We sell servo drives to builders of small packaging and assembly machines. We need an 80 mm frame brushless servo motor with an encoder to go with our 200 V drive, made for us under contract.

1. Volume: 20,000 a year.
2. Rating: 750 W at 3000 rpm, which is 2.39 N m continuously, and 7.2 N m peak. Supply: three phases at 200 V. The drive limits the current.
3. Continuous duty at full rating in air at 40 °C, bolted to an aluminium plate of 250 x 250 x 6 mm. Insulation class F.
4. It must fit our customers' gearboxes: flange 80 mm square, four M6 screws on a 90 mm circle, pilot 70 mm h7 and 3 mm high, shaft 19 mm h6 reaching 35 mm from the mounting face, with a 6 x 6 x 25 mm key. Nothing else may stand out of the mounting face.
5. Shaft load: 343 N radially, anywhere along the shaft, with 98 N axially in either direction. Bearing life 20,000 hours at 3000 rpm.
6. Room: no more than 150 mm behind the mounting face, and 60 mm from the shaft's axis to the top of the lead entries.
7. Mass: no more than 2.5 kg without leads.
8. Position: absolute within one turn, at least 10,000 steps, on 5 V and one RS-485 pair.
9. Two leads, for power with earth and for the encoder, each at least 250 mm long. They leave toward the shaft end and finish in latching plugs of 4 and 6 ways. Pull, push or twist on a lead must not reach its joints inside.
10. Protection: IP65, including the shaft's exit when a gearbox is fitted.
11. No holding brake.

The maker is a motor builder with its own machining, presswork, winding and assembly. Its suppliers cover castings, forgings, extrusions, sintered parts, plastics, rubber, sheet metal, circuit boards, plating and painting.

---

**What the rating asks of 80 mm**

2.39 N m at 3000 rpm (314 rad/s) is 751 W. The flange fixes the frame at 80 mm square, so torque has to come from rotor volume, magnets and copper. The hardest case for the bearings is 343 N at the shaft's tip, with 98 N pushing inward.

I choose an inner rotor with NdFeB magnets on its surface. It is 43.1 mm across and 45 mm long, or 65.7 cm³. Rated torque then needs a shear of 2.39 / (2 x 65.7e-6) = 18 kPa at its surface, and peak torque 55 kPa. Ferrite magnets have about a third of the remanence, so the core would grow from 45 to some 135 mm. The body would grow from 132 to 222 mm, and the limit is 150.

**Twelve teeth, wound outside the core**

Twelve teeth with ten poles give a winding factor of 0.93, against 0.87 for eight poles. At 3000 rpm the field alternates at 250 Hz, so all the sheets are 0.35 mm M270-35A.

A one-piece core would be wound through its slot mouths. A 3 mm lane for the needle would take about 10 of each coil's 27 mm² and raise the copper loss by half. I therefore split the core into a star of teeth and a yoke ring. The bobbins are wound in the open and pushed on from outside, and the yoke then closes the magnetic path and locks them in. The yoke is 3 mm wide, because it carries half the flux of a 5.4 mm tooth.

Each PPS-GF40 bobbin holds 68 turns of 0.53 mm wire. A mean turn is about 0.119 m, so a coil has 0.0172 x 8.1 / 0.22 = 0.63 ohm. Each phase has two parallel pairs of two coils in series, and so also has 0.63 ohm. I estimate 4.9 A at rated torque and 15 A at peak. At 130 °C, 4.9 A costs 3 x 4.9² x 0.63 x 1.43 = 65 W in copper. Back EMF at 3000 rpm is about 751 / (3 x 4.9) = 51 V a phase, or 88 V between leads, which leaves headroom under 200 V.

At 20,000 motors a year, 7.5 million sheets justify a progressive die. It cuts rotor, star and yoke from the same place on the strip, each inside the next. A ring-shaped FR4 board joins the 24 coil pins, and its 45 mm bore lets the rotor through.

**An extruded tube between two castings**

The stator needs a round, stiff, heat-conducting seat. A die-cast barrel with 1° of draft would lose 1.3 mm over 73 mm, from a wall of only 3 mm. An extruded 6063 housing has no draft; it is sawn, bored, milled and coated. Its corners are relieved to faces 52 mm wide, which leaves 5.8 mm from each M6 screw's axis to the wall, enough for a 10 mm head.

The housing is shrunk onto the yoke by 0.10 to 0.15 mm. Heated by 160 °C, its 74 mm bore opens 74 x 23e-6 x 160 = 0.27 mm, so the stator drops in. At a frame temperature of 105 °C the metals' different expansion takes back 0.07 mm, and at least 0.03 mm remains.

Flange and rear shield are A380 die castings, cored into ribs to save mass. Each has its spigot and bearing seat turned in one chucking, so no second clamping of these castings adds to the error in the rotor's 0.45 mm air gap. Four M4 x 85 screws tie the ends together. Their 4 mm heads lie in notches 5.5 mm deep, below the mounting face. A 2.5 mm dowel clocks each joint. If one had to carry the peak torque alone, it would see 7.2 / 0.040 = 180 N.

**Bearings: fixed at the encoder end**

The front bearing is a 6004 and the rear one a 6202, 78.5 mm apart between centres. With 343 N at the tip, 45.5 mm ahead of the front bearing, the front carries 343 x 124 / 78.5 = 542 N and the rear 199 N.

The rear bearing is held by a lip, a screwed plate and a circlip. The front one slides against a wave spring of 115 N. Fixing the front instead would put about 0.07 mm of differential growth into the encoder's gap. At its nominal force the spring also exceeds the 98 N outward pull, so the rotor stays seated rearward. In a hot motor that growth opens the spring's gap and takes 0.07 x 115 / 0.9 = 9 N of the 17 N to spare.

- Front: (9.4 / 0.542)³ million turns, or 29,000 hours.
- Rear: spring and load add to 213 N axially, an equivalent load of 476 N. (7.65 / 0.476)³ gives 23,000 hours.

The C45 shaft sees about 21 MPa in bending at the grinding relief under the front bearing's rear edge. Tripled for the notch, that is 63 MPa, against about 250 MPa that C45 endures in rotating bending. A 42 mm front bearing passes the 44 mm stator bore, so the rotor goes in from the rear with both bearings already fitted.

**Reading the angle in a hot housing**

An optical disc gives finer steps, but it needs a clean space and close alignment beside a greased bearing. A resolver doesn't speak RS-485 on 5 V. I use a 6 mm magnet on the shaft's end and a 14-bit Hall sensor, which gives 16,384 steps. Magnet and board are 2.5 mm apart, and the sensor, not in the model yet, is to stand in that space. A PBT carrier with uneven posts lets the board fit at one angle only, and two pegs centre it. The board is to store the angle between its zero and the poles.

**Keeping water out and leads in**

Three O-rings of 1 mm cord seal flange, shield and cover. Each lies in 0.82 mm of depth, an 18 % squeeze. A 20 x 32 x 5 mm lip seal closes the shaft's exit. Both leads use the same PA6-GF30 hood, with a silicone gasket and grommet.

A clamp on the round jacket would hold against pull but poorly against twist. I crimp a hexagonal ferrule on the jacket instead. A rib takes pull, two walls take twist, and a forked stop takes push. The power cores drop through a lined window next to the connection board. The earth core runs on through the shield to its own screw under the encoder cover. The signal cores have a loop, so that the cover can be drawn back before unplugging.

**Order of assembly and service**

1. Bond the packs, wind and fit the bobbins, push the star into the yoke, solder on the board, varnish and bake.
2. Shrink the housing on, guided by a pin in the yoke's slot.
3. Screw down the power hood and solder the phases through the open rear.
4. Fit the flange, run in the balanced rotor with its shield, and tighten the tie screws.
5. Earth, encoder, phasing, cover, hot-surface marks, final test.

Four M3 screws give access to the encoder. The tie screws can be reached only with the motor off its machine. The power lead is soldered, so changing it means opening the motor.

**Check against the brief**

1. Volume: the tooling suits 20,000 a year. Whether winding keeps up with 240,000 coils has to be worked out. The yoke's rim must hold 0.02 mm for the shrink fit, which takes a carbide die or grinding of the pack.
2. Torque: 2.39 and 7.2 N m are estimates, to be tested.
3. Heat: to be tested. I expect about 90 W of total loss, a frame near 105 °C and a winding near 130 °C, within class F's 155 °C. That frame burns a hand, and leaves 20 °C to the encoder parts' 125 °C limit. Each side of the housing therefore carries a hot-surface mark, a yellow triangle 23.5 mm wide between the grooves, as one side may face a wall. The instructions to be packed with the motor must ask for a guard wherever a hand can reach it, open enough not to hold back the air. There is no thermistor, so protection rests on the drive, and 15 A held on gives (15 / 4.9)² = 9.4 times the rated copper loss. Protection against overload is missed so far. Before release, the encoder board must report its temperature, and the drive must cut the current on that reading and on a running sum of the winding's heat. The reading has to be worked out with the board's circuit, and the buyer has to say whether the drive can do its part.
4. Interface: met as drawn, with a flange 80 mm square, holes for four M6 screws on 90 mm, a pilot of 70 mm h7 x 3 mm, and a shaft of 19 mm h6 x 35 mm with a 6 x 6 x 25 mm key. Only the pilot and the keyed shaft pass the mounting face.
5. Shaft load and life: met by calculation only with the spring at its nominal force, 23,000 hours at the worse bearing against 20,000. A spring 15 % stronger would use up nearly all of that margin, and one 15 % weaker would yield to the outward pull. Before release its force must get limits between these, with the gap's tolerance and heat counted. Grease life at this temperature is to be tested.
6. Room: met, 132 of 150 mm behind the face and 53.4 of 60 mm above the axis.
7. Mass: about 2.3 kg without leads by estimate, to be weighed.
8. Position: missed so far. The sensor's 14 bits give 16,384 steps, but the board's circuit has still to be worked out: the sensor, the temperature reading, the store for the angle, and the RS-485 driver on 5 V. The model has none of these.
9. Leads: lengths met, about 370 mm for power and 290 mm for the encoder, against 250 mm. Direction and plugs met: both leave toward the shaft end, and their latching plugs have 4 and 6 ways. Holding force is to be tested.
10. IP65: to be tested.
11. Brake: none fitted, met.

Cost hasn't been worked out.

design.py (build123d, millimetres) builds the pieces and their assembly, and ends with product, the parts list, where each made piece names the folder of its shop programs. Its other words: bodies: what moves as one, the first standing still; joins: how the copies of a body hold; joints: a tree, each at 0 in the pose drawn; flexible: thin and springy; cables: drawn only; order: each copy with the way it comes from, and how far; show: about six seconds of the product at work; stands: false if it is held, hung or bolted down; mounted: what a wall, door or bench holds; in_place: wound, tied or threaded where it sits; carries: the load of its use; yearly: how many are made in a year; spec: the ratings, loads, sizes and flows of such a product; drives: what moves each axis; tolerances: datums, sizes and fits that matter, by piece. Part 1 of 2:

FILE: design.py
"""80 mm flange brushless servo motor, 750 W at 3000 rpm, with a magnetic encoder.

Round pieces are built about z, which runs from the mounting face to the rear; y is up.
"""

import math

from build123d import *


# Frame
FRAME = 80
FLANGE_T, HOUSING_L, SHIELD_T, COVER_L = 10, 73, 7.5, 41.5
SHIELD_Z = FLANGE_T + HOUSING_L
COVER_Z = SHIELD_Z + SHIELD_T
FACE_W, RELIEF_R, EDGE_R = 52, 5.8, 1.2
TIE_X, TIE_Y, TIE_L = -22.3, 35.3, 85
DRAFT, CORE_DRAFT, STOCK, ROOT_R = 1.7, 3, 0.4, 0.6
M3_CLEAR, M4_CLEAR = 3.4, 4.5
SPIGOT_L, SPIGOT_PLAY, LEAD_IN, EDGE_BREAK = 4.5, 0.04, 0.4, 0.25
CORD, GLAND_W, GLAND_DEPTH = 1, 1.5, 0.8  # O-rings and their recesses
DOWEL, DOWEL_D, DOWEL_L, DOWEL_GRIP, DOWEL_CLEAR = (-23.3, -32.8), 2.5, 8, 0.02, 2.7  # one at each end of the housing clocks flange and shield

# Front flange
FLANGE_CORNER = 7.5
PILOT_D, PILOT_H, PILOT_EDGE = 70, 3, 0.4
UNDERCUT_W, UNDERCUT_DEPTH = 1, 0.25
MOUNT_PCD, MOUNT_HOLE, MOUNT_CHAMFER = 90, 6.6, 0.25  # for four M6 screws
NOTCH_W, NOTCH_DEPTH, NOTCH_BLEND = 10.5, 5.5, 1
SHAFT_HOLE = 22.5
FRONT_BOSS_D, FRONT_BOSS_END, FRONT_SPIGOT_BORE = 48.4, 15, 69
FLANGE_RIBS, FLANGE_RIB_T, FLANGE_RIB_TOP, FLANGE_POCKET_R, FLANGE_FLOOR = 8, 2.4, 13, 33.8, 1
CORNER_CORES = [((22.5, 34.3), 2.2, 6.5), ((17.2, 35.8), 1.4, 5.6), ((-16.2, 36.1), 1.3, 3.5)]  # place, radius, depth
SEAL_D, SEAL_W, SEAL_Z = 32, 5, -1.5
WAVE_Z, WAVE_GAP, SEAT_RING_Z = 3, 1.5, 7  # the O-ring in the seat keeps the sliding bearing from creeping

# Housing: grooves as (middle, width, depth) along a face
SIDE_GROOVES = [(23, 2.7, 3), (18, 2.7, 3), (13, 2.7, 1.3), (-13.4, 2.5, 2.2), (-17.4, 2.5, 2.2)]
TOP_GROOVES = [(21.8, 2.5, 2), (17.8, 2.5, 2), (-17.8, 2.5, 2)]
GROOVE_R = 0.4
MARK_W, MARK_T = 25, 0.1  # hot-surface marks, which fit between the side grooves
FRONT_BORE, TIE_PORT, TIE_BORE = 73, 4, 5  # the tie screws' ports are extruded small and drilled out

# Bearings as (bore, outside, width, outside of the inner ring); both pass through the stator
FRONT_BEARING, REAR_BEARING = (20, 42, 12, 27), (15, 35, 11, 21.4)
FRONT_BEARING_Z, REAR_BEARING_Z = WAVE_Z + WAVE_GAP, 83.5
SEAT_PLAY, JOURNAL_GRIP = 0.01, 0.01

# Stator, 12 slots. Each pack is stacked to its height within 0.2, with a sheet more or less as the strip runs
SLOTS, SHEETS, SHEET_T, VARNISH = 12, 125, 0.35, 0.01
STACK_Z, STACK_L = 22, SHEETS * (SHEET_T + VARNISH)
STATOR_D, STATOR_BORE, YOKE_BORE = 74, 44, 68
SHRINK_FIT = 0.1  # drawn at its least, 0.15 at most; it grips up to a housing of 135 C
KEY_PIN_L, KEY_PIN_Z, KEYSLOT_W, KEYSLOT_DEPTH = 4, 64.8, 2.6, 1.1  # a pin under the power hood guides the yoke's slot and clocks the stator
TOOTH_W, TOOTH_TIP, SHOE, BRIDGE, SLOT_MOUTH = 5.4, 34.4, 23, 0.38, 4.5
BOBBIN_WALL, BOBBIN_END, BOBBIN_OUT, BOBBIN_DRAFT = 0.95, 1.3, 32.7, 0.5
TOOTH_PLAY, STACK_PLAY, BARREL_WALL, BARREL_R = 0.12, 0.7, 1, 0.8
# Grade 2 wire, 0.60 over its enamel, lies in layers of 12, 12, 12, 12, 10, 7 and 3, with 0.2 left for its bow
WIRE_D, TURNS, COIL_HEAD, COIL_GAP = 0.53, 68, 6, 0.26
PIN_D, PIN_L, PIN_POINT, PIN_R, PIN_SPAN, PIN_DEPTH, PIN_GRIP = 0.8, 5.5, 0.15, 33, 8, 2.6, 0.01
FILM_T, FILM_L, FILM_BEND, FILM_LAPS = 0.15, 52, 0.15, (1.9, 3)  # laps over the bobbin's inner and outer cheek
RING_D, RING_BORE, RING_T, BOARD_GAP = 70, 45, 1.2, 1
PIN_HOLE, LEAD_HOLE = 1.1, 1.4
LEAD_RADII, LEAD_ANGLES = {"U": 28.5, "V": 25.3, "W": 25.3}, {"U": 90, "V": 105, "W": 75}  # U's pad stands clear of the retainer's ear
RING_Z = STACK_Z + STACK_L + COIL_HEAD + BOARD_GAP

# Rotor, 10 poles
POLES, CORE_FLAT, CORE_SEAT, CORE_GRIP = 10, 18, 22, 0.06  # the seat is knurled, its crests ground to size, and drawn plain
STACKING_R, STACKING_D = 14, 3  # two pins through these holes line the sheets up while they are bonded
MAGNET_W, MAGNET_R, GLUE_LINE = 10.6, 21.35, 0.03
ROTOR_D, BALANCE_D, BALANCE_T = 43.1, 42, 1.52

# Shaft
SHAFT_D, SHAFT_OUT = 19, 35  # h6
KEY_W, KEYWAY_W, KEY_L, KEY_FLOOR, KEY_ANGLE = 6, 5.98, 25, 6, 16  # DIN 6885 keyway, P9; its floor is measured from the axis
CENTRE_D, CENTRE_MOUTH, CENTRE_DEPTH = 1.6, 3.35, 3.4  # DIN 332 A centre holes
COLLAR_D, NECK_D, STUB_D, STUB_Z, STUB_L = 24.5, 20, 8, 97.5, 7
STUB_FLAT, STUB_FLAT_L = 3.5, 5.5  # for the hub's set screw, measured from the axis
CLIP_GROOVE_D, CLIP_GROOVE_W = 14.3, 1.1  # DIN 471 groove
RELIEF_W, RELIEF_DEPTH = 1.5, 0.3  # grinding reliefs

# Rear shield, from its joint with the housing
SEAM_EDGE = 0.5
REGISTER_D, REGISTER_H, REAR_SPIGOT_BORE = 66, 7, 69.6
LIP_D, LIP_T, REAR_BOSS_D, CLAMP_FACE_D, BEARING_NIP = 29, 2, 40.4, 53, 0.25  # the bearing stands so far proud of its seat
LIP_Z = REAR_BEARING_Z + REAR_BEARING[2] - SHIELD_Z
DECK, CLAMP_FACE = LIP_Z + LIP_T, LIP_Z - REAR_BEARING[2] + BEARING_NIP
SHIELD_RIB_T, SHIELD_POCKET_R, SHIELD_FLOOR = 6.6, 30, 4.5
RETAINER_R, RETAINER_ANGLES, RETAINER_D, RETAINER_BORE, RETAINER_EAR, RETAINER_T = 21.5, (90, 210, 330), 43, 30, 4, 3.04
EARTH_R, EARTH_ANGLE, EARTH_WAY_R, EARTH_WAY_ANGLE, LUG_L, LUG_T, WASHER_T = 22.6, 43, 24, 124, 11, 0.8, 0.5
BUSH_BORE, BUSH_D, BUSH_L, BUSH_Z = 1.8, 3.5, 7, 8  # lines the earth core's way through the shield
POST_TAP, EARTH_TAP, TAP_RUN_OUT = 9.5, 7.5, 1

# Encoder
HUB_D, HUB_L, HUB_EDGE, HUB_VENT, HUB_SCREW_Z, HUB_PLAY = 14, 11.5, 0.3, 4, 3.8, 0.02
TARGET_D, TARGET_T = 6, 2.5
CARRIER_D, CARRIER_H, CARRIER_WALL, CARRIER_RIM = 56.6, 15, 2.2, 1.2
POST_R, POST_D, POST_ANGLES = 23, 6.8, (25, 155, 270)  # uneven, so that carrier and board fit one way only
PEG_R, PEG_D, PEG_HOLE, PEG_SLOT = 24.5, 1.96, 2, 2.6  # two pegs centre the sensor, one in a hole and one in a slot
ENCODER_D, BOARD_T, ENCODER_HOLE = 54, 1.6, 3.2
SOCKET_Y, SOCKET_PITCH, SOCKET_HOLE = 19, 2, 0.8  # Minitek, two rows of two
ENCODER_Z = SHIELD_Z + DECK + CARRIER_H

# Encoder cover, from its joint with the shield
FOOT_T, FOOT_EDGE, DRUM_D, DRUM_DRAFT, DRUM_EDGE = 3.5, 0.8, 70.4, 1, 3
PAD_W, PAD_Y, PAD_Z, PAD_BLEND = 27, 39, 4, 1
COVER_WALL, COVER_SCREW = 2.4, (20.5, 35.4)
PAD_TAP, PAD_DRILL = 5.5, 6.3
PRY_W, PRY_DEPTH, PRY_H = 8, 3.5, 1.2  # notch for a screwdriver under the foot
SINK_D, TIP_ROOM_D, TIP_ROOM = 6.8, 5, 1  # countersinks for ISO 10642 M3, and room for the tie screws' tips

# Cable hoods: x runs from the cable's mouth to the rear, z up from the seat
HOOD_L, HOOD_W, HOOD_H, HOOD_TOP_W, HOOD_SKIRT, HOOD_WALL = 25.6, 25.6, 13.4, 19.4, 4.4, 1.5
HOOD_BACK_H, HOOD_SLOPE_L, HOOD_EDGE = 7.6, 6.6, 0.6
HOOD_SCREW_X, HOOD_SCREW_Y, POCKET_W, POCKET_FLOOR = 12, 9.2, 6.2, 4
POWER_HOOD_Z, ENCODER_HOOD_Z = 60.6, 106.4
CABLE_D, CABLE_H, MOUTH_D, SLIT_W = 6.5, 7.1, 8.5, 2.8
GASKET_T, GASKET_SQUEEZE = 2, 0.5
SLEEVE_D, SLEEVE_BORE, HOOD_RIB_X, HOOD_RIB_T, RIB_DRAFT = 4.5, 3.2, 20, 1.2, 0.6
GROMMET_W, GROMMET_L, GROMMET_SQUEEZE = 10, 4.6, 0.3
# The lead's hexagonal ferrule lies between a rib against pull, two walls against twist, and a stop against push
CAGE_X, CAGE_PLAY, FERRULE_AF, FERRULE_L, STOP_W, STOP_H, STOP_SLOT = 4.4, 0.1, 8, 3.5, 10.2, 9.5, 5.6
FERRULE_X = CAGE_X + HOOD_RIB_T + CAGE_PLAY
STOP_X = FERRULE_X + FERRULE_L + CAGE_PLAY
LINER_T, POWER_LINER_L, ENCODER_LINER_L = 0.85, 4.5, 8
WINDOW_X, WINDOW_L, WINDOW_W, WINDOW_R = 14.8, 6, 9.6, 2.5  # way for the cores under each hood

# Leads and their plugs
POWER_CORE, SIGNAL_CORE = 1.7, 0.9
PLUG_PITCH, PLUG_BODY, PLUG_L = 4.2, 12, 24
POWER_DROP, ENCODER_DROP = (152, -72), (169, -56)

BASE = (Align.CENTER, Align.CENTER, Align.MIN)
TOP = (Align.CENTER, Align.CENTER, Align.MAX)


def polar(radius, angle):
    return radius * math.cos(math.radians(angle)), radius * math.sin(math.radians(angle))


def pinwheel(x, y):
    return [(x, y), (-y, x), (-x, -y), (y, -x)]


TIES = pinwheel(TIE_X, TIE_Y)
MOUNTS = [polar(MOUNT_PCD / 2, 45 + 90 * k) for k in range(4)]
COVER_SCREWS = pinwheel(*COVER_SCREW)
RETAINER_SCREWS = [polar(RETAINER_R, a) for a in RETAINER_ANGLES]
POSTS = [polar(POST_R, a) for a in POST_ANGLES]
EARTH, EARTH_WAY = polar(EARTH_R, EARTH_ANGLE), polar(EARTH_WAY_R, EARTH_WAY_ANGLE)
LEAD_PADS = {phase: polar(LEAD_RADII[phase], a) for phase, a in LEAD_ANGLES.items()}
STACKING_HOLES = [(0, -STACKING_R), (0, STACKING_R)]
TEETH = [90 + 360 / SLOTS * k for k in range(SLOTS)]
PINS = [tuple(Vector(PIN_R, side * PIN_SPAN / 2).rotate(Axis.Z, a))[:2] for a in TEETH for side in (-1, 1)]
SOCKET_PINS = [(x * SOCKET_PITCH / 2, SOCKET_Y + y * SOCKET_PITCH / 2) for y in (-1, 1) for x in (-1, 1)]


def outline(points, plane=Plane.XZ):
    """A face through corners (u, v), or (u, v, radius) where the corner is round."""
    if sum(a[0] * b[1] - a[1] * b[0] for a, b in zip(points, points[1:] + points[:1])) < 0:
        points = points[::-1]
    with BuildSketch() as sketch:
        Polygon(*[p[:2] for p in points], align=None)
        for radius in sorted({p[2] for p in points if len(p) == 3}):
            corners = [p[:2] for p in points if p[2:] == (radius,)]
            fillet([v for v in sketch.vertices() if any(math.dist((v.X, v.Y), c) < 1e-4 for c in corners)], radius)
    return plane * sketch.face()


def frame_outline():
    """The square with its corners relieved for the mounting screws."""
    a, b = FRAME / 2, FACE_W / 2
    corner = [pinwheel(a, b), pinwheel(b, b), pinwheel(b, a)]
    return [(*c[k], r) for k in range(4) for c, r in zip(corner, (EDGE_R, RELIEF_R, EDGE_R))]


def sector_pockets(inner, outer, angles, rib):
    """Cored pockets between radial ribs."""
    with BuildSketch() as sketch:
        Circle(outer)
        Circle(inner, mode=Mode.SUBTRACT)
        with Locations(*[Rot(0, 0, a) * Pos((inner + outer) / 2, 0) for a in angles]):
            Rectangle(outer - inner + 4, rib, mode=Mode.SUBTRACT)
        fillet(sketch.vertices(), 2)
    return sketch.sketch


def spigot_cut(diameter, face, tip):
    """What the lathe takes off round a spigot: joint face, plain seat and lead-in."""
    r, way = (diameter - SPIGOT_PLAY) / 2, math.copysign(1, tip - face)
    return [(FRAME, face), (r, face), (r, tip - way * LEAD_IN), (r - LEAD_IN - 1, tip + way), (FRAME, tip + way)]


def gland(diameter, face, way):
    """The mouth of a bore, recessed for the O-ring that lies at the root of the spigot."""
    r, recess, floor = diameter / 2, diameter / 2 + GLAND_DEPTH, face + way * GLAND_W
    return [(recess + EDGE_BREAK, face), (recess, face + way * LEAD_IN), (recess, floor), (r + EDGE_BREAK, floor), (r, floor + way * EDGE_BREAK)]


def tapped_hole(tap, drill):
    """A blind M3 hole from z = 0 downward."""
    return outline([(0, 0), (1.5, 0), (1.5, -tap), (1.25, -tap), (1.25, -drill), (0, -drill - 0.75)])


# ---------------------------------------------------------------- castings and housing

FRONT_SEAT, REAR_SEAT = FRONT_BEARING[1] + SEAT_PLAY, REAR_BEARING[1] + SEAT_PLAY
FLANGE_BORE = [(FRONT_SEAT / 2 + LEAD_IN, FRONT_BOSS_END), (FRONT_SEAT / 2, FRONT_BOSS_END - LEAD_IN), (FRONT_SEAT / 2, WAVE_Z), (SEAL_D / 2 + LEAD_IN, WAVE_Z),
               (SEAL_D / 2, WAVE_Z - LEAD_IN), (SEAL_D / 2, SEAL_Z), (SHAFT_HOLE / 2, SEAL_Z), (SHAFT_HOLE / 2, -PILOT_H - 1)]
SEAT_RING_ROOT = FRONT_BEARING[1] + 2 * GLAND_DEPTH
DOWEL_DEPTH = DOWEL_L / 2 + 1
PILOT_CUT = [(PILOT_D / 2 - PILOT_EDGE - 1, -PILOT_H - 1), (PILOT_D / 2, PILOT_EDGE - PILOT_H), (PILOT_D / 2, -UNDERCUT_W),
             (PILOT_D / 2 - UNDERCUT_DEPTH, UNDERCUT_DEPTH - UNDERCUT_W), (PILOT_D / 2 - UNDERCUT_DEPTH, 0), (FRAME, 0)]


def tie_notch():
    """Round the head of a tie screw, and blended into the flange's edge."""
    half, centre, mouth = NOTCH_W / 2, TIE_Y - 0.3, FRAME / 2 - NOTCH_BLEND
    side = [(half, centre), (half, mouth, NOTCH_BLEND), (half + 3, mouth + 2.2), (half + 3, mouth + 4)]
    with BuildPart() as notch:
        with BuildSketch(Plane.XY.offset(-STOCK)):
            add(outline([(TIE_X + x, *rest) for x, *rest in side] + [(TIE_X - x, *rest) for x, *rest in side[::-1]], Plane.XY))
            with Locations((TIE_X, centre)):
                Circle(half)
        extrude(amount=NOTCH_DEPTH + STOCK, taper=CORE_DRAFT)
        fillet(notch.edges().group_by(Axis.Z)[-1], ROOT_R)
    return notch.part


def flange_casting():
    """The flange as it leaves the die, which parts at its rear face."""
    parting, rim, seat, boss = FLANGE_T + STOCK, FLANGE_T + SPIGOT_L, FRONT_BEARING[1] / 2 - STOCK, FRONT_BOSS_D / 2
    pilot, spigot, inside = PILOT_D / 2 + STOCK, FRONT_BORE / 2 + STOCK, FRONT_SPIGOT_BORE / 2
    pockets = sector_pockets(boss + 0.7, FLANGE_POCKET_R, [360 / FLANGE_RIBS * (k + 0.5) for k in range(FLANGE_RIBS)], FLANGE_RIB_T)
    notch = tie_notch()
    with BuildPart() as casting:
        with BuildSketch(Plane.XY.offset(parting)):
            RectangleRounded(FRAME, FRAME, FLANGE_CORNER)
        extrude(amount=-parting - STOCK, taper=DRAFT)
        revolve(outline([(0, -PILOT_H), (pilot, -PILOT_H), (pilot + 0.1, -STOCK, ROOT_R), (pilot + 0.9, -STOCK), (spigot + 1, parting), (spigot + 0.2, parting, ROOT_R),
                         (spigot, rim), (inside, rim), (inside - 0.15, FLANGE_RIB_TOP, 0.4), (boss, FLANGE_RIB_TOP, ROOT_R), (boss - 0.2, FRONT_BOSS_END), (0, FRONT_BOSS_END)]), Axis.Z)
        revolve(outline([(0, SEAL_Z + STOCK), (SEAL_D / 2 - 2 * STOCK, SEAL_Z + STOCK, 1), (SEAL_D / 2 - STOCK, WAVE_Z + STOCK), (seat - 0.6, WAVE_Z + STOCK, 1),
                         (seat + 0.05, FRONT_BOSS_END + 1), (0, FRONT_BOSS_END + 1)]), Axis.Z, mode=Mode.SUBTRACT)
        # Ribbed pockets round the bearing boss
        extrude(Plane.XY.offset(FLANGE_RIB_TOP) * pockets, amount=FLANGE_FLOOR - FLANGE_RIB_TOP, taper=CORE_DRAFT, mode=Mode.SUBTRACT)
        fillet(casting.edges().filter_by_position(Axis.Z, FLANGE_FLOOR - 0.1, FLANGE_FLOOR + 0.1).filter_by(lambda e: e.length < 25), 1)
        # Notches for the heads of the tie screws
        with PolarLocations(0, 4):
            add(notch, mode=Mode.SUBTRACT)
        # Cored holes under the housing thin the corners; one of them is smaller, and is drilled out for the dowel
        cores = [(place, radius, depth) for first, radius, depth in CORNER_CORES for place in pinwheel(*first) if math.dist(place, DOWEL) > radius + DOWEL_CLEAR / 2]
        for place, radius, depth in [*cores, (DOWEL, DOWEL_CLEAR / 2 - 0.1, DOWEL_DEPTH + STOCK)]:
            with Locations((*place, parting)):
                Cone(radius - 0.4, radius, depth, align=TOP, mode=Mode.SUBTRACT)
        with Locations(Pos(0, 0, -STOCK)), Locations(*MOUNTS):
            Cone(MOUNT_HOLE / 2 - 0.25, MOUNT_HOLE / 2 - 0.8, parting + STOCK, align=BASE, mode=Mode.SUBTRACT)
    return casting.part


def make_front_flange():
    casting = flange_casting()
    with BuildPart() as flange:
        add(casting)
        revolve(outline(spigot_cut(FRONT_BORE, FLANGE_T, FLANGE_T + SPIGOT_L)), Axis.Z, mode=Mode.SUBTRACT)
        revolve(outline([(0, FRONT_BOSS_END), *FLANGE_BORE, (0, -PILOT_H - 1)]), Axis.Z, mode=Mode.SUBTRACT)
        revolve(outline([*PILOT_CUT, (FRAME, -PILOT_H - 1)]), Axis.Z, mode=Mode.SUBTRACT)
        with Locations((0, 0, SEAT_RING_Z)):
            Cylinder(SEAT_RING_ROOT / 2, GLAND_W, align=BASE, mode=Mode.SUBTRACT)
        with Locations((*DOWEL, FLANGE_T)):
            Cylinder(DOWEL_CLEAR / 2, DOWEL_DEPTH, align=TOP, mode=Mode.SUBTRACT)
        with Locations(*TIES):
            Cylinder(M4_CLEAR / 2, FLANGE_T, align=BASE, mode=Mode.SUBTRACT)
        with Locations(*MOUNTS):
            Cylinder(MOUNT_HOLE / 2, FLANGE_T, align=BASE, mode=Mode.SUBTRACT)
            Cone(MOUNT_HOLE / 2 + MOUNT_CHAMFER, MOUNT_HOLE / 2, MOUNT_CHAMFER, align=BASE, mode=Mode.SUBTRACT)
    return flange.part


def housing_section():
    """The extruded section, with stock in its bore."""
    with BuildSketch() as section:
        add(outline(frame_outline(), Plane.XY))
        for turn, grooves in ((0, TOP_GROOVES), (90, SIDE_GROOVES), (180, TOP_GROOVES), (270, SIDE_GROOVES)):
            for middle, width, depth in grooves:
                with Locations(Rot(0, 0, turn) * Pos(middle, FRAME / 2)):
                    Rectangle(width, 2 * depth, mode=Mode.SUBTRACT)
        fillet([v for v in section.vertices() if min(abs(v.X), abs(v.Y)) < FACE_W / 2 - EDGE_R - 0.1], GROOVE_R)
        Circle(FRONT_BORE / 2 - 0.5, mode=Mode.SUBTRACT)
        with Locations(*TIES):
            Circle(TIE_PORT / 2, mode=Mode.SUBTRACT)
    return section.sketch


HOUSING_BORE = [*gland(STATOR_D, HOUSING_L, -1), (STATOR_D / 2, STACK_Z - FLANGE_T), (FRONT_BORE / 2, STACK_Z - FLANGE_T)]
HOUSING_MOUTH = gland(FRONT_BORE, 0, 1)


def hood_seat(z, y):
    """The face that a hood stands on, with its origin under the cable's mouth."""
    return Plane((0, y, z), x_dir=(0, 0, 1), z_dir=(0, 1, 0))


HOOD_SCREWS = [(HOOD_SCREW_X, side * HOOD_SCREW_Y) for side in (-1, 1)]
KEY_PIN = (KEY_PIN_Z - POWER_HOOD_Z, 0)


def window(seat, wall=0):
    with BuildSketch(seat) as sketch:
        with Locations((WINDOW_X, 0)):
            RectangleRounded(WINDOW_L - 2 * wall, WINDOW_W - 2 * wall, WINDOW_R - wall)
    return sketch.sketch


def make_housing():
    seat = hood_seat(POWER_HOOD_Z - FLANGE_T, FRAME / 2)
    with BuildPart() as housing:
        extrude(housing_section(), amount=HOUSING_L)
        revolve(outline([(0, HOUSING_L), *HOUSING_BORE, *HOUSING_MOUTH[::-1], (0, 0)]), Axis.Z, mode=Mode.SUBTRACT)
        extrude(window(seat), amount=-6, mode=Mode.SUBTRACT)
        with Locations(seat), Locations(*HOOD_SCREWS):
            Cylinder(1.5, 6, align=TOP, mode=Mode.SUBTRACT)
        with Locations(seat), Locations(KEY_PIN):
            Cylinder((DOWEL_D - DOWEL_GRIP) / 2, 6, align=TOP, mode=Mode.SUBTRACT)
        with Locations(*TIES):
            Cylinder(TIE_BORE / 2, HOUSING_L, align=BASE, mode=Mode.SUBTRACT)
            Cone(TIE_BORE / 2 + EDGE_BREAK, TIE_BORE / 2, EDGE_BREAK, align=BASE, mode=Mode.SUBTRACT)
        with Locations((*DOWEL, DOWEL_DEPTH / 2), (*DOWEL, HOUSING_L - DOWEL_DEPTH / 2)):
            Cylinder((DOWEL_D - DOWEL_GRIP) / 2, DOWEL_DEPTH, mode=Mode.SUBTRACT)
    return housing.part


SHIELD_TOP, RIB_TOP = SHIELD_T + REGISTER_H, CLAMP_FACE - STOCK
# The bearing's seat opens toward the spigot, so that both are turned in one chucking
SHIELD_BORE = [(CLAMP_FACE_D / 2, RIB_TOP), (CLAMP_FACE_D / 2, CLAMP_FACE), (REAR_SEAT / 2 + LEAD_IN, CLAMP_FACE), (REAR_SEAT / 2, CLAMP_FACE + LEAD_IN),
               (REAR_SEAT / 2, LIP_Z), (LIP_D / 2, LIP_Z), (LIP_D / 2, DECK + 1)]
SHIELD_RECESS = [(CARRIER_D / 2 + 0.35, SHIELD_TOP), (CARRIER_D / 2 + 0.05, SHIELD_TOP - 0.3), (CARRIER_D / 2 + 0.05, DECK)]


def shield_casting():
    """The rear shield as it leaves the die, which parts at its front face."""
    spigot, register, seat, inside = STATOR_D / 2 + STOCK, REGISTER_D / 2 + STOCK, REAR_BEARING[1] / 2 - STOCK, REAR_SPIGOT_BORE / 2
    pockets, floor = sector_pockets(REAR_BOSS_D / 2 + 0.3, SHIELD_POCKET_R, RETAINER_ANGLES + POST_ANGLES, SHIELD_RIB_T), DECK - SHIELD_FLOOR
    with BuildPart() as casting:
        extrude(outline(frame_outline(), Plane.XY.offset(-STOCK)), amount=SHIELD_T + 2 * STOCK, taper=DRAFT)
        chamfer(casting.edges().group_by(Axis.Z)[-1], SEAM_EDGE + STOCK - 0.1)
        revolve(outline([(0, -SPIGOT_L), (spigot, -SPIGOT_L), (spigot + 0.15, -STOCK, ROOT_R), (spigot + 0.9, -STOCK), (register + 1, SHIELD_T + STOCK),
                         (register + 0.3, SHIELD_T + STOCK, ROOT_R), (register, SHIELD_TOP), (0, SHIELD_TOP)]), Axis.Z)
        revolve(outline([(0, -SPIGOT_L), (inside, -SPIGOT_L), (inside - 0.4, RIB_TOP, 1), (seat, RIB_TOP), (seat - 0.6, LIP_Z - STOCK, 1), (0, LIP_Z - STOCK)]), Axis.Z, mode=Mode.SUBTRACT)
        revolve(outline([(0, DECK + STOCK), (CARRIER_D / 2 - 0.5, DECK + STOCK), (CARRIER_D / 2 - STOCK, SHIELD_TOP), (0, SHIELD_TOP)]), Axis.Z, mode=Mode.SUBTRACT)
        extrude(Plane.XY.offset(RIB_TOP) * pockets, amount=floor - RIB_TOP, taper=4, mode=Mode.SUBTRACT)
        fillet(casting.edges().filter_by_position(Axis.Z, floor - 0.1, floor + 0.1).filter_by(lambda e: e.length < 25), 1)
    return casting.part


def make_rear_shield():
    casting = shield_casting()
    with BuildPart() as shield:
        add(casting)
        revolve(outline(spigot_cut(STATOR_D, 0, -SPIGOT_L)), Axis.Z, mode=Mode.SUBTRACT)
        revolve(outline([(0, RIB_TOP), *SHIELD_BORE, (0, DECK + 1)]), Axis.Z, mode=Mode.SUBTRACT)
        revolve(outline(spigot_cut(REGISTER_D, SHIELD_T, SHIELD_TOP)), Axis.Z, mode=Mode.SUBTRACT)
        revolve(outline([(0, SHIELD_TOP), *SHIELD_RECESS, (0, DECK)]), Axis.Z, mode=Mode.SUBTRACT)
        for places, diameter in ((TIES, 4), (COVER_SCREWS, 3), ([DOWEL], DOWEL_CLEAR), ([*RETAINER_SCREWS, EARTH_WAY], M3_CLEAR)):
            with Locations(*places):
                Cylinder(diameter / 2, DECK, align=BASE, mode=Mode.SUBTRACT)
        for places, depth in ((POSTS, POST_TAP), ([EARTH], EARTH_TAP)):
            for x, y in places:
                revolve(Pos(x, y, DECK) * tapped_hole(depth, depth + TAP_RUN_OUT), Axis((x, y, 0), (0, 0, 1)), mode=Mode.SUBTRACT)
    return shield.part


COVER_BORE = [*gland(REGISTER_D, 0, 1), (REGISTER_D / 2, REGISTER_H + 0.5), (REGISTER_D / 2 - 1, REGISTER_H + 1.5)]


def pry_notch():
    with BuildPart() as notch:
        with BuildSketch():
            with Locations((0, -FRAME / 2)):
                RectangleRounded(PRY_W, 2 * PRY_DEPTH, 1)
        extrude(amount=PRY_H, taper=10)
    return notch.part


def cover_casting():
    """The cover as it leaves the die, which parts at its open end."""
    lean = math.tan(math.radians(DRUM_DRAFT))
    drum, room, roof = DRUM_D / 2, REGISTER_D / 2 - STOCK, COVER_L - COVER_WALL
    sunk = revolve(outline([(0, 0), (M3_CLEAR / 2 - 0.1, 0), (M3_CLEAR / 2, FOOT_T - (SINK_D - M3_CLEAR) / 2), (SINK_D / 2, FOOT_T), (0, FOOT_T)]), Axis.Z)
    with BuildPart() as foot:
        extrude(outline(frame_outline(), Plane.XY), amount=FOOT_T, taper=DRAFT)
        fillet(foot.edges().group_by(Axis.Z)[-1], FOOT_EDGE)
    notch = pry_notch()
    with BuildPart() as casting:
        revolve(outline([(0, FOOT_T), (drum - lean * FOOT_T, FOOT_T), (drum - lean * COVER_L, COVER_L, DRUM_EDGE), (0, COVER_L)]), Axis.Z)
        pad = [(-PAD_W / 2, drum / 2), (PAD_W / 2, drum / 2), (PAD_W / 2, FRAME / 2 - 0.12, 1), (-PAD_W / 2, FRAME / 2 - 0.12, 1)]
        extrude(outline(pad, Plane.XY.offset(FOOT_T)), amount=COVER_L - FOOT_T, taper=0.8)
        fillet(casting.edges().filter_by(GeomType.BSPLINE).filter_by(lambda e: e.length > COVER_L / 2 and e.center().Y < drum), PAD_BLEND)
        extrude(outline(pad, Plane.XY.offset(FOOT_T)), amount=-FOOT_EDGE - 0.2, taper=-0.8)
        add(foot.part)
        add(notch, mode=Mode.SUBTRACT)
        revolve(outline([(0, 0), (drum + 1, 0), (drum + 1, FOOT_T), (drum - 0.05, FOOT_T, ROOT_R), (drum - 0.3, FOOT_T + 2), (0, FOOT_T + 2)]), Axis.Z)
        revolve(outline([(0, 0), (room, 0), (room - 1.6 * lean * roof, roof, 1.5), (0, roof)]), Axis.Z, mode=Mode.SUBTRACT)
        # Room for the tips of the tie screws
        with Locations(*TIES):
            Cone(TIP_ROOM_D / 2, TIP_ROOM_D / 2 - 0.3, TIP_ROOM, align=BASE, mode=Mode.SUBTRACT)
        with Locations(*COVER_SCREWS):
            add(sunk, mode=Mode.SUBTRACT)
    return casting.part


def make_encoder_cover():
    casting, seat = cover_casting(), hood_seat(ENCODER_HOOD_Z - COVER_Z, PAD_Y)
    blind = revolve(tapped_hole(PAD_TAP, PAD_DRILL), Axis.Z)
    with BuildPart() as cover:
        add(casting)
        revolve(outline([(0, 0), *COVER_BORE, (0, COVER_BORE[-1][1])]), Axis.Z, mode=Mode.SUBTRACT)
        with Locations((0, PAD_Y, PAD_Z)):
            Box(PAD_W + 2, 2, COVER_L, align=(Align.CENTER, Align.MIN, Align.MIN), mode=Mode.SUBTRACT)
        extrude(window(seat), amount=-9, mode=Mode.SUBTRACT)
        with Locations(seat), Locations(*HOOD_SCREWS):
            add(blind, mode=Mode.SUBTRACT)
    return cover.part


# ---------------------------------------------------------------- rotor

FRONT_JOURNAL, REAR_JOURNAL = FRONT_BEARING[0] + JOURNAL_GRIP, REAR_BEARING[0] + JOURNAL_GRIP
COLLAR_Z, CORE_Z, NECK_Z = FRONT_BEARING_Z + FRONT_BEARING[2], STACK_Z - BALANCE_T, STACK_Z + STACK_L + 2.5
CLIP_Z, SHAFT_END = REAR_BEARING_Z + REAR_BEARING[2], STUB_Z + STUB_L
# Outside of the shaft as (radius, z), from each end to the collar; a 20 degree cone leads the seal's lip on
SHAFT_FRONT = [(SHAFT_D / 2 - 0.4, -SHAFT_OUT), (SHAFT_D / 2, 0.4 - SHAFT_OUT), (SHAFT_D / 2, -2.6), (FRONT_JOURNAL / 2, -1.2),
               (FRONT_JOURNAL / 2, COLLAR_Z), (COLLAR_D / 2 - 0.3, COLLAR_Z), (COLLAR_D / 2, COLLAR_Z + 0.3), (COLLAR_D / 2, CORE_Z)]
SHAFT_REAR = [((STUB_D - HUB_PLAY) / 2 - 0.4, SHAFT_END), ((STUB_D - HUB_PLAY) / 2, SHAFT_END - 0.4), ((STUB_D - HUB_PLAY) / 2, STUB_Z),
              (REAR_JOURNAL / 2 - 0.4, STUB_Z), (REAR_JOURNAL / 2, STUB_Z - 0.4), (REAR_JOURNAL / 2, REAR_BEARING_Z), (NECK_D / 2, REAR_BEARING_Z),
              (NECK_D / 2, NECK_Z + 1.7), (CORE_SEAT / 2, NECK_Z), (CORE_SEAT / 2, CORE_Z)]
# Grooves as (root diameter, from z, width)
SHAFT_GROOVES = [(FRONT_BEARING[0] - 2 * RELIEF_DEPTH, COLLAR_Z - RELIEF_W, RELIEF_W), (REAR_BEARING[0] - 2 * RELIEF_DEPTH, REAR_BEARING_Z, RELIEF_W),
                 (CLIP_GROOVE_D, CLIP_Z, CLIP_GROOVE_W)]


def key_outline(plane, width, past=0):
    """Square at x = 0, round at the far end."""
    with BuildSketch(plane) as sketch:
        with Locations((-past, 0)):
            Rectangle(KEY_L - KEY_W / 2 + past, width, align=(Align.MIN, Align.CENTER))
        with Locations((KEY_L - KEY_W / 2, 0)):
            Circle(width / 2)
    return sketch.sketch


def make_shaft():
    cone = (CENTRE_MOUTH - CENTRE_D) / 2 * math.sqrt(3)
    centre = [(0, CENTRE_DEPTH + 0.48), (CENTRE_D / 2, CENTRE_DEPTH), (CENTRE_D / 2, cone), (CENTRE_MOUTH / 2, 0)]
    with BuildPart() as shaft:
        revolve(outline([*[(r, z - SHAFT_OUT) for r, z in centre], *SHAFT_FRONT, *SHAFT_REAR[::-1], *[(r, SHAFT_END - z) for r, z in centre[::-1]]]), Axis.Z)
        for root, z, width in SHAFT_GROOVES:
            revolve(outline([(root / 2, z), (COLLAR_D, z), (COLLAR_D, z + width), (root / 2, z + width)]), Axis.Z, mode=Mode.SUBTRACT)
        extrude(key_outline(hood_seat(-SHAFT_OUT, KEY_FLOOR), KEYWAY_W, past=1), amount=KEY_W, mode=Mode.SUBTRACT)
        with Locations((0, STUB_FLAT, SHAFT_END)):
            Box(STUB_D, 1, STUB_FLAT_L, align=(Align.CENTER, Align.MIN, Align.MAX), mode=Mode.SUBTRACT)
    return shaft.part


def make_key():
    with BuildPart() as key:
        extrude(key_outline(Plane.XY, KEY_W), amount=KEY_W)
        chamfer([e for e in key.edges().filter_by(Plane.XY) if e.center().X > 1], 0.25)
    return key.part


def rotor_outline():
    """Ten flats, with a nib between neighbouring magnets."""
    half, corners = MAGNET_W / 2 + 0.05, []
    for k in range(POLES):
        for x, y, r in ((CORE_FLAT + 0.9, -half - 0.15, 0.25), (CORE_FLAT, -half, 0.25), (CORE_FLAT, half, 0.25), (CORE_FLAT + 0.9, half + 0.15, 0.25)):
            corners.append((*tuple(Vector(x, y).rotate(Axis.Z, 90 + 360 / POLES * k))[:2], r))
    return corners


def make_rotor_lamination():
    with BuildPart() as sheet:
        extrude(outline(rotor_outline(), Plane.XY), amount=SHEET_T)
        Hole((CORE_SEAT - CORE_GRIP) / 2)
        with Locations(*STACKING_HOLES):
            Hole(STACKING_D / 2)
    return sheet.part


def make_balance_plate():
    with BuildPart() as plate:
        Cylinder(BALANCE_D / 2, BALANCE_T, align=BASE)
        Hole((CORE_SEAT - CORE_GRIP) / 2)
    return plate.part


def make_magnet():
    with BuildPart() as magnet:
        with BuildSketch() as section:
            Circle(MAGNET_R)
            with Locations((CORE_FLAT + GLUE_LINE, 0)):
                Rectangle(MAGNET_W, MAGNET_W, align=(Align.MIN, Align.CENTER), mode=Mode.INTERSECT)
            chamfer(section.vertices(), 0.3)
        extrude(amount=STACK_L)
    return magnet.part


def make_magnet_band():
    with BuildPart() as band:
        Cylinder(ROTOR_D / 2, STACK_L, align=BASE)
        Hole(MAGNET_R + GLUE_LINE)
    return band.part


HUB_BORE = [(STUB_D / 2 + 0.5, 0), (STUB_D / 2, 0.5), (STUB_D / 2, STUB_L + 0.5), (HUB_VENT / 2, STUB_L + 0.5)]
HUB_POCKET = [(TARGET_D / 2 + 0.325, HUB_L), (TARGET_D / 2 + 0.025, HUB_L - 0.3), (TARGET_D / 2 + 0.025, HUB_L - TARGET_T), (HUB_VENT / 2, HUB_L - TARGET_T)]
HUB_SCREW = Pos(0, HUB_D / 2, HUB_SCREW_Z) * Rot(-90, 0, 0)


def make_magnet_hub():
    r = HUB_D / 2
    with BuildPart() as hub:
        revolve(outline([*HUB_BORE[::-1], (r - HUB_EDGE, 0), (r, HUB_EDGE), (r, HUB_L - HUB_EDGE), (r - HUB_EDGE, HUB_L), *HUB_POCKET]), Axis.Z)
        with Locations(HUB_SCREW):
            Cylinder(1.5, 4, align=TOP, mode=Mode.SUBTRACT)
    return hub.part


# ---------------------------------------------------------------- stator


def round_teeth(corners):
    """Corners (along the tooth, across it, radius) repeated on all twelve teeth."""
    return [(*tuple(Vector(c[0], c[1]).rotate(Axis.Z, a))[:2], *c[2:]) for a in TEETH for c in corners]


def star_outline():
    """Teeth on a ring of shoes, which thin bridges join."""
    half, pitch = TOOTH_W / 2, 180 / SLOTS
    bridge = tuple(Vector(STATOR_BORE / 2 + BRIDGE, -SLOT_MOUTH / 2 + 0.2).rotate(Axis.Z, pitch))[:2]
    side = [(TOOTH_TIP, half, 0.3), (SHOE, half), (SHOE, SHOE * math.tan(math.radians(pitch)) - SLOT_MOUTH / 2), (*bridge, 0.3)]
    return round_teeth([(c[0], -c[1], *c[2:]) for c in side[::-1]] + side)


def make_star_lamination():
    with BuildPart() as sheet:
        extrude(outline(star_outline(), Plane.XY), amount=SHEET_T)
        Hole(STATOR_BORE / 2)
    return sheet.part


def yoke_window():
    """The yoke's inside, with a notch for the tip of each tooth."""
    with BuildSketch() as sketch:
        Circle(YOKE_BORE / 2)
        with PolarLocations(TOOTH_TIP - 2, SLOTS):
            RectangleRounded(4 + 2 * GLUE_LINE, TOOTH_W + 2 * GLUE_LINE, 0.25)
    return sketch.sketch


KEYSLOT_FLOOR = STATOR_D / 2 - KEYSLOT_DEPTH


def yoke_rim():
    """The yoke's outside, with its key slot behind the top tooth."""
    with BuildSketch() as sketch:
        Circle((STATOR_D + SHRINK_FIT) / 2)
        with Locations((0, KEYSLOT_FLOOR)):
            RectangleRounded(KEYSLOT_W, 3, 0.25, align=(Align.CENTER, Align.MIN), mode=Mode.SUBTRACT)
    return sketch.sketch


def make_yoke_lamination():
    with BuildPart() as sheet:
        extrude(yoke_rim(), amount=SHEET_T)
        extrude(yoke_window(), amount=SHEET_T, mode=Mode.SUBTRACT)
    return sheet.part


# Bobbin and coil: x runs out along the tooth from the motor's axis, z from the middle of the stack
BARREL_W, BARREL_L = TOOTH_W + 2 * BARREL_WALL, STACK_L + 2 * BOBBIN_END
COIL_IN, COIL_OUT, BOBBIN_TOP = SHOE + BOBBIN_WALL, BOBBIN_OUT - BOBBIN_WALL, STACK_L / 2 + COIL_HEAD


def slot_half_width(x):
    return x * math.tan(math.pi / SLOTS) - COIL_GAP


def tooth_way():
    """The bobbin's hole, a little wider toward the yoke."""
    with BuildPart() as way:
        with BuildSketch(Plane.YZ.offset(SHOE)):
            Rectangle(TOOTH_W + TOOTH_PLAY, STACK_L + STACK_PLAY)
        with BuildSketch(Plane.YZ.offset(BOBBIN_OUT)):
            Rectangle(TOOTH_W + TOOTH_PLAY + 0.17, STACK_L + STACK_PLAY + 0.17)
        loft(ruled=True)
    return way.part


def make_bobbin():
    def slab(x0, x1, z0, z1, half):
        return extrude(outline([(x0, z0), (x1, z0), (x1, z1), (x0, z1)]), amount=half, both=True, taper=BOBBIN_DRAFT)

    way = tooth_way()
    wedge = [(x, side * slot_half_width(x)) for x, side in ((SHOE - 1, -1), (STATOR_D / 2, -1), (STATOR_D / 2, 1), (SHOE - 1, 1))]
    with BuildPart() as bobbin:
        ends = [(0, BARREL_L / 2 + 0.05), (BARREL_W / 2, BARREL_L / 2, BARREL_R), (BARREL_W / 2, -BARREL_L / 2, BARREL_R), (0, -BARREL_L / 2 - 0.05)]
        extrude(outline(ends + [(-y, z, r) for y, z, r in ends[2:0:-1]], Plane.YZ.offset(SHOE + 0.4)), amount=BOBBIN_OUT - SHOE - 0.8)
        # The cheeks' edges follow the slot
        slab(SHOE, COIL_IN, 1.5 - BOBBIN_TOP, BOBBIN_TOP - 1.5, slot_half_width(COIL_IN))
        slab(COIL_OUT, BOBBIN_OUT, -BOBBIN_TOP, BOBBIN_TOP, slot_half_width(BOBBIN_OUT))
        extrude(outline(wedge, Plane.XY), amount=STACK_L, both=True, mode=Mode.INTERSECT)
        # Block for the two pins, and a stand-off for the board
        slab(COIL_OUT + 0.3, PIN_R + 1.3, BOBBIN_TOP - PIN_DEPTH - 1, BOBBIN_TOP, PIN_SPAN / 2 + 1.3)
        slab(COIL_OUT + 0.6, PIN_R + 0.9, BOBBIN_TOP - 1, BOBBIN_TOP + BOARD_GAP, 1)
        add(way, mode=Mode.SUBTRACT)
        with Locations((PIN_R, -PIN_SPAN / 2, BOBBIN_TOP), (PIN_R, PIN_SPAN / 2, BOBBIN_TOP)):
            Cylinder((PIN_D - PIN_GRIP) / 2, PIN_DEPTH, align=TOP, mode=Mode.SUBTRACT)
    return bobbin.part


def make_coil():
    # The turns are drawn as their envelope, with both ends wrapped round their pins
    lead_z = BOBBIN_TOP + WIRE_D / 2 + 0.05
    with BuildPart() as coil:
        for x in (COIL_IN, COIL_OUT):
            build = slot_half_width(x) - BARREL_W / 2
            with BuildSketch(Plane.YZ.offset(x)):
                RectangleRounded(BARREL_W + 2 * build, BARREL_L + 2 * build, build + BARREL_R)
        loft(ruled=True)
        with BuildSketch(Plane.YZ):
            RectangleRounded(BARREL_W + 0.04, BARREL_L + 0.1, BARREL_R)
        extrude(amount=BOBBIN_OUT, mode=Mode.SUBTRACT)
        for y in (-PIN_SPAN / 2, PIN_SPAN / 2):
            with BuildLine() as lead:
                FilletPolyline((COIL_OUT - 1, y, lead_z - 2), (COIL_OUT - 1, y, lead_z), (PIN_R - PIN_D / 2 - 0.1, y, lead_z), radius=0.6)
            with BuildSketch(Plane(lead.line @ 0, z_dir=lead.line % 0)):
                Circle(WIRE_D / 2)
            sweep(path=lead.line)
            with Locations((PIN_R, y, lead_z)):
                Cylinder(PIN_D / 2 + WIRE_D, WIRE_D + 0.1)
                Cylinder(PIN_D / 2 + 0.02, WIRE_D + 0.1, mode=Mode.SUBTRACT)
    return coil.part


def make_terminal_pin():
    with BuildPart() as pin:
        Cylinder(PIN_D / 2, PIN_L, align=BASE)
        chamfer(pin.edges().filter_by(GeomType.CIRCLE), PIN_POINT)
    return pin.part


def make_phase_separator():
    """Tape along one side of a wound bobbin. It is folded over both cheeks, and shuts the coil off from its neighbour, the shoe and the yoke."""
    def channel(out, radius):
        rise, (near, far) = out / math.cos(math.pi / SLOTS), FILM_LAPS
        x0, x1 = SHOE - out, BOBBIN_OUT + out
        return [(x0, slot_half_width(SHOE) - near), (x0, slot_half_width(x0) + rise, radius), (x1, slot_half_width(x1) + rise, radius), (x1, slot_half_width(BOBBIN_OUT) - far)]

    section = outline(channel(0, FILM_BEND) + channel(FILM_T, FILM_BEND + FILM_T)[::-1], Plane.XY)
    with BuildPart() as separator:
        extrude(section, amount=FILM_L / 2, both=True)
    return separator.part


def ring_outline():
    """The rotor passes through its middle."""
    with BuildSketch() as sketch:
        Circle(RING_D / 2)
        Circle(RING_BORE / 2, mode=Mode.SUBTRACT)
    return sketch.sketch


def make_connection_board():
    with BuildPart() as board:
        extrude(ring_outline(), amount=RING_T)
        with Locations(*PINS):
            Hole(PIN_HOLE / 2)
        with Locations(*LEAD_PADS.values()):
            Hole(LEAD_HOLE / 2)
    return board.part


# ---------------------------------------------------------------- rear end


def retainer_outline():
    with BuildSketch() as sketch:
        Circle(RETAINER_D / 2)
        with Locations(*RETAINER_SCREWS):
            Circle(RETAINER_EAR)
        fillet([v for v in sketch.vertices() if abs(math.hypot(v.X, v.Y) - RETAINER_D / 2) < 0.01 and abs(v.Y) > 0.01], 2)
    return sketch.sketch


def make_bearing_retainer():
    """Three screws from the shield's outside draw it onto the bearing's outer ring."""
    with BuildPart() as plate:
        extrude(retainer_outline(), amount=RETAINER_T)
        Hole(RETAINER_BORE / 2)
        with Locations(*RETAINER_SCREWS):
            Hole(1.5)
    return plate.part


def make_encoder_carrier():
    """A ring with three posts and two pegs. The mould parts at the board's seat, and the rim above it leads the board in."""
    foot, lean = CARRIER_D / 2, 0.2
    seat, top = ENCODER_D / 2 + 0.25, CARRIER_H + CARRIER_RIM
    with BuildPart() as carrier:
        revolve(outline([(foot - CARRIER_WALL + lean, 0), (foot, 0), (foot, 2), (foot + lean, CARRIER_H), (foot + lean - 0.05, top), (seat + 0.15, top),
                         (seat, CARRIER_H), (foot - CARRIER_WALL, CARRIER_H)]), Axis.Z)
        with BuildSketch(Plane.XY.offset(CARRIER_H)):
            with Locations(*[Rot(0, 0, a) * Pos(POST_R, 0) for a in POST_ANGLES]):
                Circle(POST_D / 2 + lean)
                Rectangle(ENCODER_D / 2 - POST_R - 0.2, POST_D - 2, align=(Align.MIN, Align.CENTER))
            with PolarLocations(PEG_R + 0.7, 2):
                SlotCenterToCenter(1.4, PEG_D + 0.6)
        extrude(amount=-CARRIER_H, taper=0.7)
        with Locations((0, 0, CARRIER_H)), PolarLocations(PEG_R, 2):
            Cylinder(PEG_D / 2, BOARD_T + LEAD_IN, align=BASE)
        chamfer(carrier.edges().group_by(Axis.Z)[-1], LEAD_IN)
        with Locations(*POSTS):
            Cone(M3_CLEAR / 2 - 0.05, M3_CLEAR / 2 + 0.15, CARRIER_H, align=BASE, mode=Mode.SUBTRACT)
    return carrier.part


def encoder_outline():
    with BuildSketch() as sketch:
        Circle(ENCODER_D / 2)
        with Locations((-PEG_R, 0)):
            Circle(PEG_HOLE / 2, mode=Mode.SUBTRACT)
        with Locations((PEG_R, 0)):
            SlotOverall(PEG_SLOT, PEG_HOLE, mode=Mode.SUBTRACT)
    return sketch.sketch


def make_encoder_board():
    with BuildPart() as board:
        extrude(encoder_outline(), amount=BOARD_T)
        with Locations(*POSTS):
            Hole(ENCODER_HOLE / 2)
        with Locations(*SOCKET_PINS):
            Hole(SOCKET_HOLE / 2)
    return board.part


# ---------------------------------------------------------------- cable hoods


def hood_form(wall):
    """The hood's outside, or with a wall the room in it: leaning shoulders and a rounded back."""
    z0, top, half = GASKET_T, HOOD_H - wall, HOOD_W / 2 - wall
    side = [(wall, z0), (HOOD_L - wall, z0), (HOOD_L - wall - 0.3, HOOD_BACK_H - 0.4 * wall, 3 - wall), (HOOD_L - HOOD_SLOPE_L - 0.4 * wall, top - 0.5, 6 - wall), (wall + 0.3, top, 0.8)]
    across = [(half, z0), (half - 0.1, HOOD_SKIRT), (HOOD_TOP_W / 2 - 1.03 * wall, HOOD_H + 0.1)]
    with BuildPart() as form:
        extrude(outline(side), amount=HOOD_W, both=True)
        extrude(outline(across + [(-y, z) for y, z in across[::-1]], Plane.YZ), amount=HOOD_L, mode=Mode.INTERSECT)
        if not wall:
            fillet([e for e in form.edges() if e.center().Z > z0 + 0.1 and abs(e.center().Y) > 5 and abs(e.center().X - HOOD_L / 2) > 0.5 or
                    e.center().Z > top - 1 and abs(e.center().Y) > 5], HOOD_EDGE)
    return form.part


def hood_pockets(wall):
    """The two screw pockets, or with a wall the towers round them."""
    with BuildPart() as pockets:
        with BuildSketch(Plane.XY.offset(POCKET_FLOOR - 2 * wall)):
            with Locations(*[(x, y + math.copysign(4, y)) for x, y in HOOD_SCREWS]):
                SlotCenterToCenter(8, POCKET_W - 0.2 + 2 * wall, rotation=90)
        with BuildSketch(Plane.XY.offset(HOOD_H + 1)):
            with Locations(*[(x, y + math.copysign(4, y)) for x, y in HOOD_SCREWS]):
                SlotCenterToCenter(8, POCKET_W + 0.2 + 2 * wall, rotation=90)
        faces = sorted(pockets.pending_faces, key=lambda f: (f.center().Y, f.center().Z))
        loft(faces[:2], ruled=True)
        loft(faces[2:], ruled=True)
    return pockets.part


def hood_mouth():
    """The cable's hole and the slit under it."""
    with BuildSketch(Plane.YZ.offset(HOOD_WALL + 0.8)) as sketch:
        with Locations((0, CABLE_H)):
            Circle(MOUTH_D / 2)
        with Locations((0, GASKET_T)):
            Rectangle(SLIT_W, CABLE_H - GASKET_T, align=(Align.CENTER, Align.MIN))
    return sketch.sketch

def lead_cage():
    """Open below: the rib behind the grommet, a wall at each flat of the ferrule, and the grooves for the stop."""
    def both_sides(half):
        return outline(half + [(x, -y) for x, y in half[::-1]], Plane.XY.offset(GASKET_T))

    flat, groove, stop_end = FERRULE_AF / 2 + 1.5 * CAGE_PLAY, STOP_W / 2 + 1.5 * CAGE_PLAY, STOP_X + HOOD_RIB_T
    wall, end, way = flat + HOOD_RIB_T, stop_end + CAGE_PLAY + HOOD_RIB_T, CABLE_D / 2 + CAGE_PLAY
    outside = both_sides([(CAGE_X, wall), (STOP_X - 2, wall), (STOP_X - 0.6, wall + 2.2), (end, wall + 2.2)])
    inside = both_sides([(FERRULE_X - CAGE_PLAY, flat), (STOP_X - 1.2 * CAGE_PLAY, flat), (STOP_X - 1.2 * CAGE_PLAY, groove), (stop_end + 1.2 * CAGE_PLAY, groove),
                         (stop_end + 1.2 * CAGE_PLAY, flat), (end + 1, flat)])
    with BuildPart() as cage:
        extrude(outside, amount=HOOD_H, taper=-RIB_DRAFT)
        extrude(inside, amount=HOOD_H, taper=RIB_DRAFT, mode=Mode.SUBTRACT)
        with BuildSketch(Plane.YZ.offset(CAGE_X - 1)):
            Polygon((-way - 0.08, GASKET_T), (way + 0.08, GASKET_T), (way, CABLE_H), (-way, CABLE_H), align=None)
            with Locations((0, CABLE_H)):
                Circle(way)
        extrude(amount=HOOD_RIB_T + 2, mode=Mode.SUBTRACT)
    return cage.part


def make_cable_hood():
    form, room, pockets = hood_form(0), hood_form(HOOD_WALL) - hood_pockets(1.3) - lead_cage(), hood_pockets(0)
    # A rib presses the gasket ahead of the joint between housing and shield, which runs under the power hood
    rib = [(HOOD_RIB_X + side * (HOOD_RIB_T / 2 + lean), z) for side, lean, z in ((-1, 0, GASKET_T), (1, 0, GASKET_T), (1, 0.11, HOOD_H), (-1, 0.11, HOOD_H))]
    room -= extrude(outline(rib), amount=HOOD_W, both=True)
    with BuildPart() as hood:
        add(form)
        add(room, mode=Mode.SUBTRACT)
        add(pockets, mode=Mode.SUBTRACT)
        extrude(hood_mouth(), amount=-3, mode=Mode.SUBTRACT)
        with Locations(*HOOD_SCREWS):
            Cone(SLEEVE_D / 2 + 0.1, SLEEVE_D / 2 + 0.05, POCKET_FLOOR, align=BASE, mode=Mode.SUBTRACT)
    return hood.part


def make_lead_stop():
    """A fork, pushed up into the hood behind the ferrule; the gasket keeps it there. The cores pass through its slot."""
    with BuildPart() as stop:
        with BuildSketch():
            RectangleRounded(STOP_W, STOP_H, 0.5, align=(Align.CENTER, Align.MIN))
            with Locations((0, CABLE_H - GASKET_T + STOP_H / 2)):
                SlotCenterToCenter(STOP_H, STOP_SLOT, rotation=90, mode=Mode.SUBTRACT)
        extrude(amount=HOOD_RIB_T)
    return stop.part


def hood_gasket(liner):
    """Drawn at its free size; its tongue is squeezed in the slit under the cable."""
    thick = GASKET_T + GASKET_SQUEEZE
    with BuildPart() as gasket:
        with BuildSketch():
            with Locations((HOOD_L / 2, 0)):
                RectangleRounded(HOOD_L, HOOD_W, 0.8)
            with Locations(*HOOD_SCREWS):
                Circle(SLEEVE_D / 2, mode=Mode.SUBTRACT)
        extrude(amount=thick)
        with Locations((0.05, 0, 0)):
            Box(HOOD_WALL, SLIT_W + GASKET_SQUEEZE, CABLE_H - MOUTH_D / 2 + GROMMET_SQUEEZE, align=(Align.MIN, Align.CENTER, Align.MIN))
        # A liner keeps the cores off the window's edges
        extrude(window(Plane.XY), amount=-liner)
        extrude(window(Plane.XY, LINER_T), amount=liner, both=True, mode=Mode.SUBTRACT)
    return gasket.part


def make_power_gasket():
    return hood_gasket(POWER_LINER_L)


def make_encoder_gasket():
    return hood_gasket(ENCODER_LINER_L)


GROMMET_NECK = HOOD_WALL + 0.15


def make_grommet():
    """Drawn at its free size: the neck seals in the hood's mouth, and roof, rib and gasket squeeze the square block onto the lead."""
    neck = (MOUTH_D + GROMMET_SQUEEZE) / 2
    with BuildPart() as grommet:
        with BuildSketch(Plane.XY.offset(GROMMET_NECK)):
            RectangleRounded(GROMMET_W, GROMMET_W, 0.8)
        extrude(amount=GROMMET_L - GROMMET_NECK)
        revolve(outline([(0, 0), (neck - 0.3, 0), (neck, 0.3), (neck, GROMMET_NECK), (0, GROMMET_NECK)]), Axis.Z)
        Hole((CABLE_D - GROMMET_SQUEEZE) / 2)
    return grommet.part


# ---------------------------------------------------------------- bought parts


def make_cap_screw(d, length):
    head, key = {3: (5.5, 2.5), 4: (7, 3)}[d]
    with BuildPart() as screw:
        revolve(outline([(0, -length), (0.38 * d, -length), (d / 2, 0.12 * d - length), (d / 2, 0), (head / 2, 0), (head / 2, 0.9 * d), (0.45 * head, d), (0, d)]), Axis.Z)
        with BuildSketch(Plane.XY.offset(d)):
            RegularPolygon(key / 2, 6, major_radius=False)
        extrude(amount=-0.55 * d, mode=Mode.SUBTRACT)
    return screw.part


def make_pan_screw(length):
    with BuildPart() as screw:
        revolve(outline([(0, -length), (1.15, -length), (1.5, 0.36 - length), (1.5, 0), (2.8, 0), (2.8, 2.4, 1.3), (0, 2.4)]), Axis.Z)
        with BuildSketch(Plane.XY.offset(2.4)):
            Rectangle(2.9, 0.7)
            Rectangle(0.7, 2.9)
        extrude(amount=-1.4, mode=Mode.SUBTRACT)
    return screw.part


def make_countersunk_screw(length):
    with BuildPart() as screw:
        revolve(outline([(0, -length), (1.2, -length), (1.5, 0.3 - length), (1.5, -1.86), (3.36, 0), (0, 0)]), Axis.Z)
        with BuildSketch():
            RegularPolygon(1, 6, major_radius=False)
        extrude(amount=-1.3, mode=Mode.SUBTRACT)
    return screw.part


def make_set_screw(length):
    with BuildPart() as screw:
        revolve(outline([(0, -length), (1.15, -length), (1.5, 0.36 - length), (1.5, 0), (0, 0)]), Axis.Z)
        with BuildSketch():
            RegularPolygon(0.75, 6, major_radius=False)
        extrude(amount=-1.2, mode=Mode.SUBTRACT)
    return screw.part


def ball_track(bearing, play):
    """The room that the balls sweep."""
    bore, outside, width, _ = bearing
    return Solid.make_torus((bore + outside) / 4, 0.15 * (outside - bore) + play, Plane.XY.offset(width / 2))


def make_inner_ring(bearing):
    bore, _, width, land = bearing
    with BuildPart() as ring:
        revolve(outline([(bore / 2, 0, 0.6), (land / 2, 0), (land / 2, width), (bore / 2, width, 0.6)]), Axis.Z)
        add(ball_track(bearing, 0.02), mode=Mode.SUBTRACT)
    return ring.part


def make_outer_ring(bearing):
    """With balls, cage and seals, which lie a little below its faces."""
    _, outside, width, land = bearing
    r, lip = outside / 2, outside / 2 - 0.15 * (outside - bearing[0]) + 0.4
    with BuildPart() as ring:
        revolve(outline([(land / 2 + 0.05, 0.3), (lip, 0.3), (lip, 0), (r, 0, 0.6), (r, width, 0.6), (lip, width), (lip, width - 0.3), (land / 2 + 0.05, width - 0.3)]), Axis.Z)
        add(ball_track(bearing, 0))
    return ring.part


def make_shaft_seal():
    """Its lip faces outward, against water and gear oil."""
    r, bore = SEAL_D / 2, FRONT_BEARING[0] / 2
    with BuildPart() as seal:
        revolve(outline([(bore + 0.8, SEAL_W), (r + 0.1, SEAL_W), (r + 0.1, 0), (r - 1.4, 0), (r - 1.4, SEAL_W - 1.2), (bore + 2, SEAL_W - 1.2), (bore + 2, 1),
                         (bore + 0.5, 1), (bore - 0.15, 1.8), (bore + 0.8, SEAL_W - 1.6)]), Axis.Z)
    return seal.part


def make_wave_spring():
    """Four waves, drawn a little higher than the gap that they press in."""
    inner, outer, thick, waves, steps = 17.5, 20.5, 0.45, 4, 12
    rise = WAVE_GAP - thick + 0.2
    with BuildPart() as spring:
        for wave in range(waves):
            sections = []
            for k in range(steps + 1):
                z = rise * (1 - math.cos(2 * math.pi * k / steps)) / 2
                sections.append(outline([(inner, z), (outer, z), (outer, z + thick), (inner, z + thick)], Plane.XZ.rotated((0, 0, 360 / waves * (wave + k / steps)))))
            loft(sections)
    return spring.part
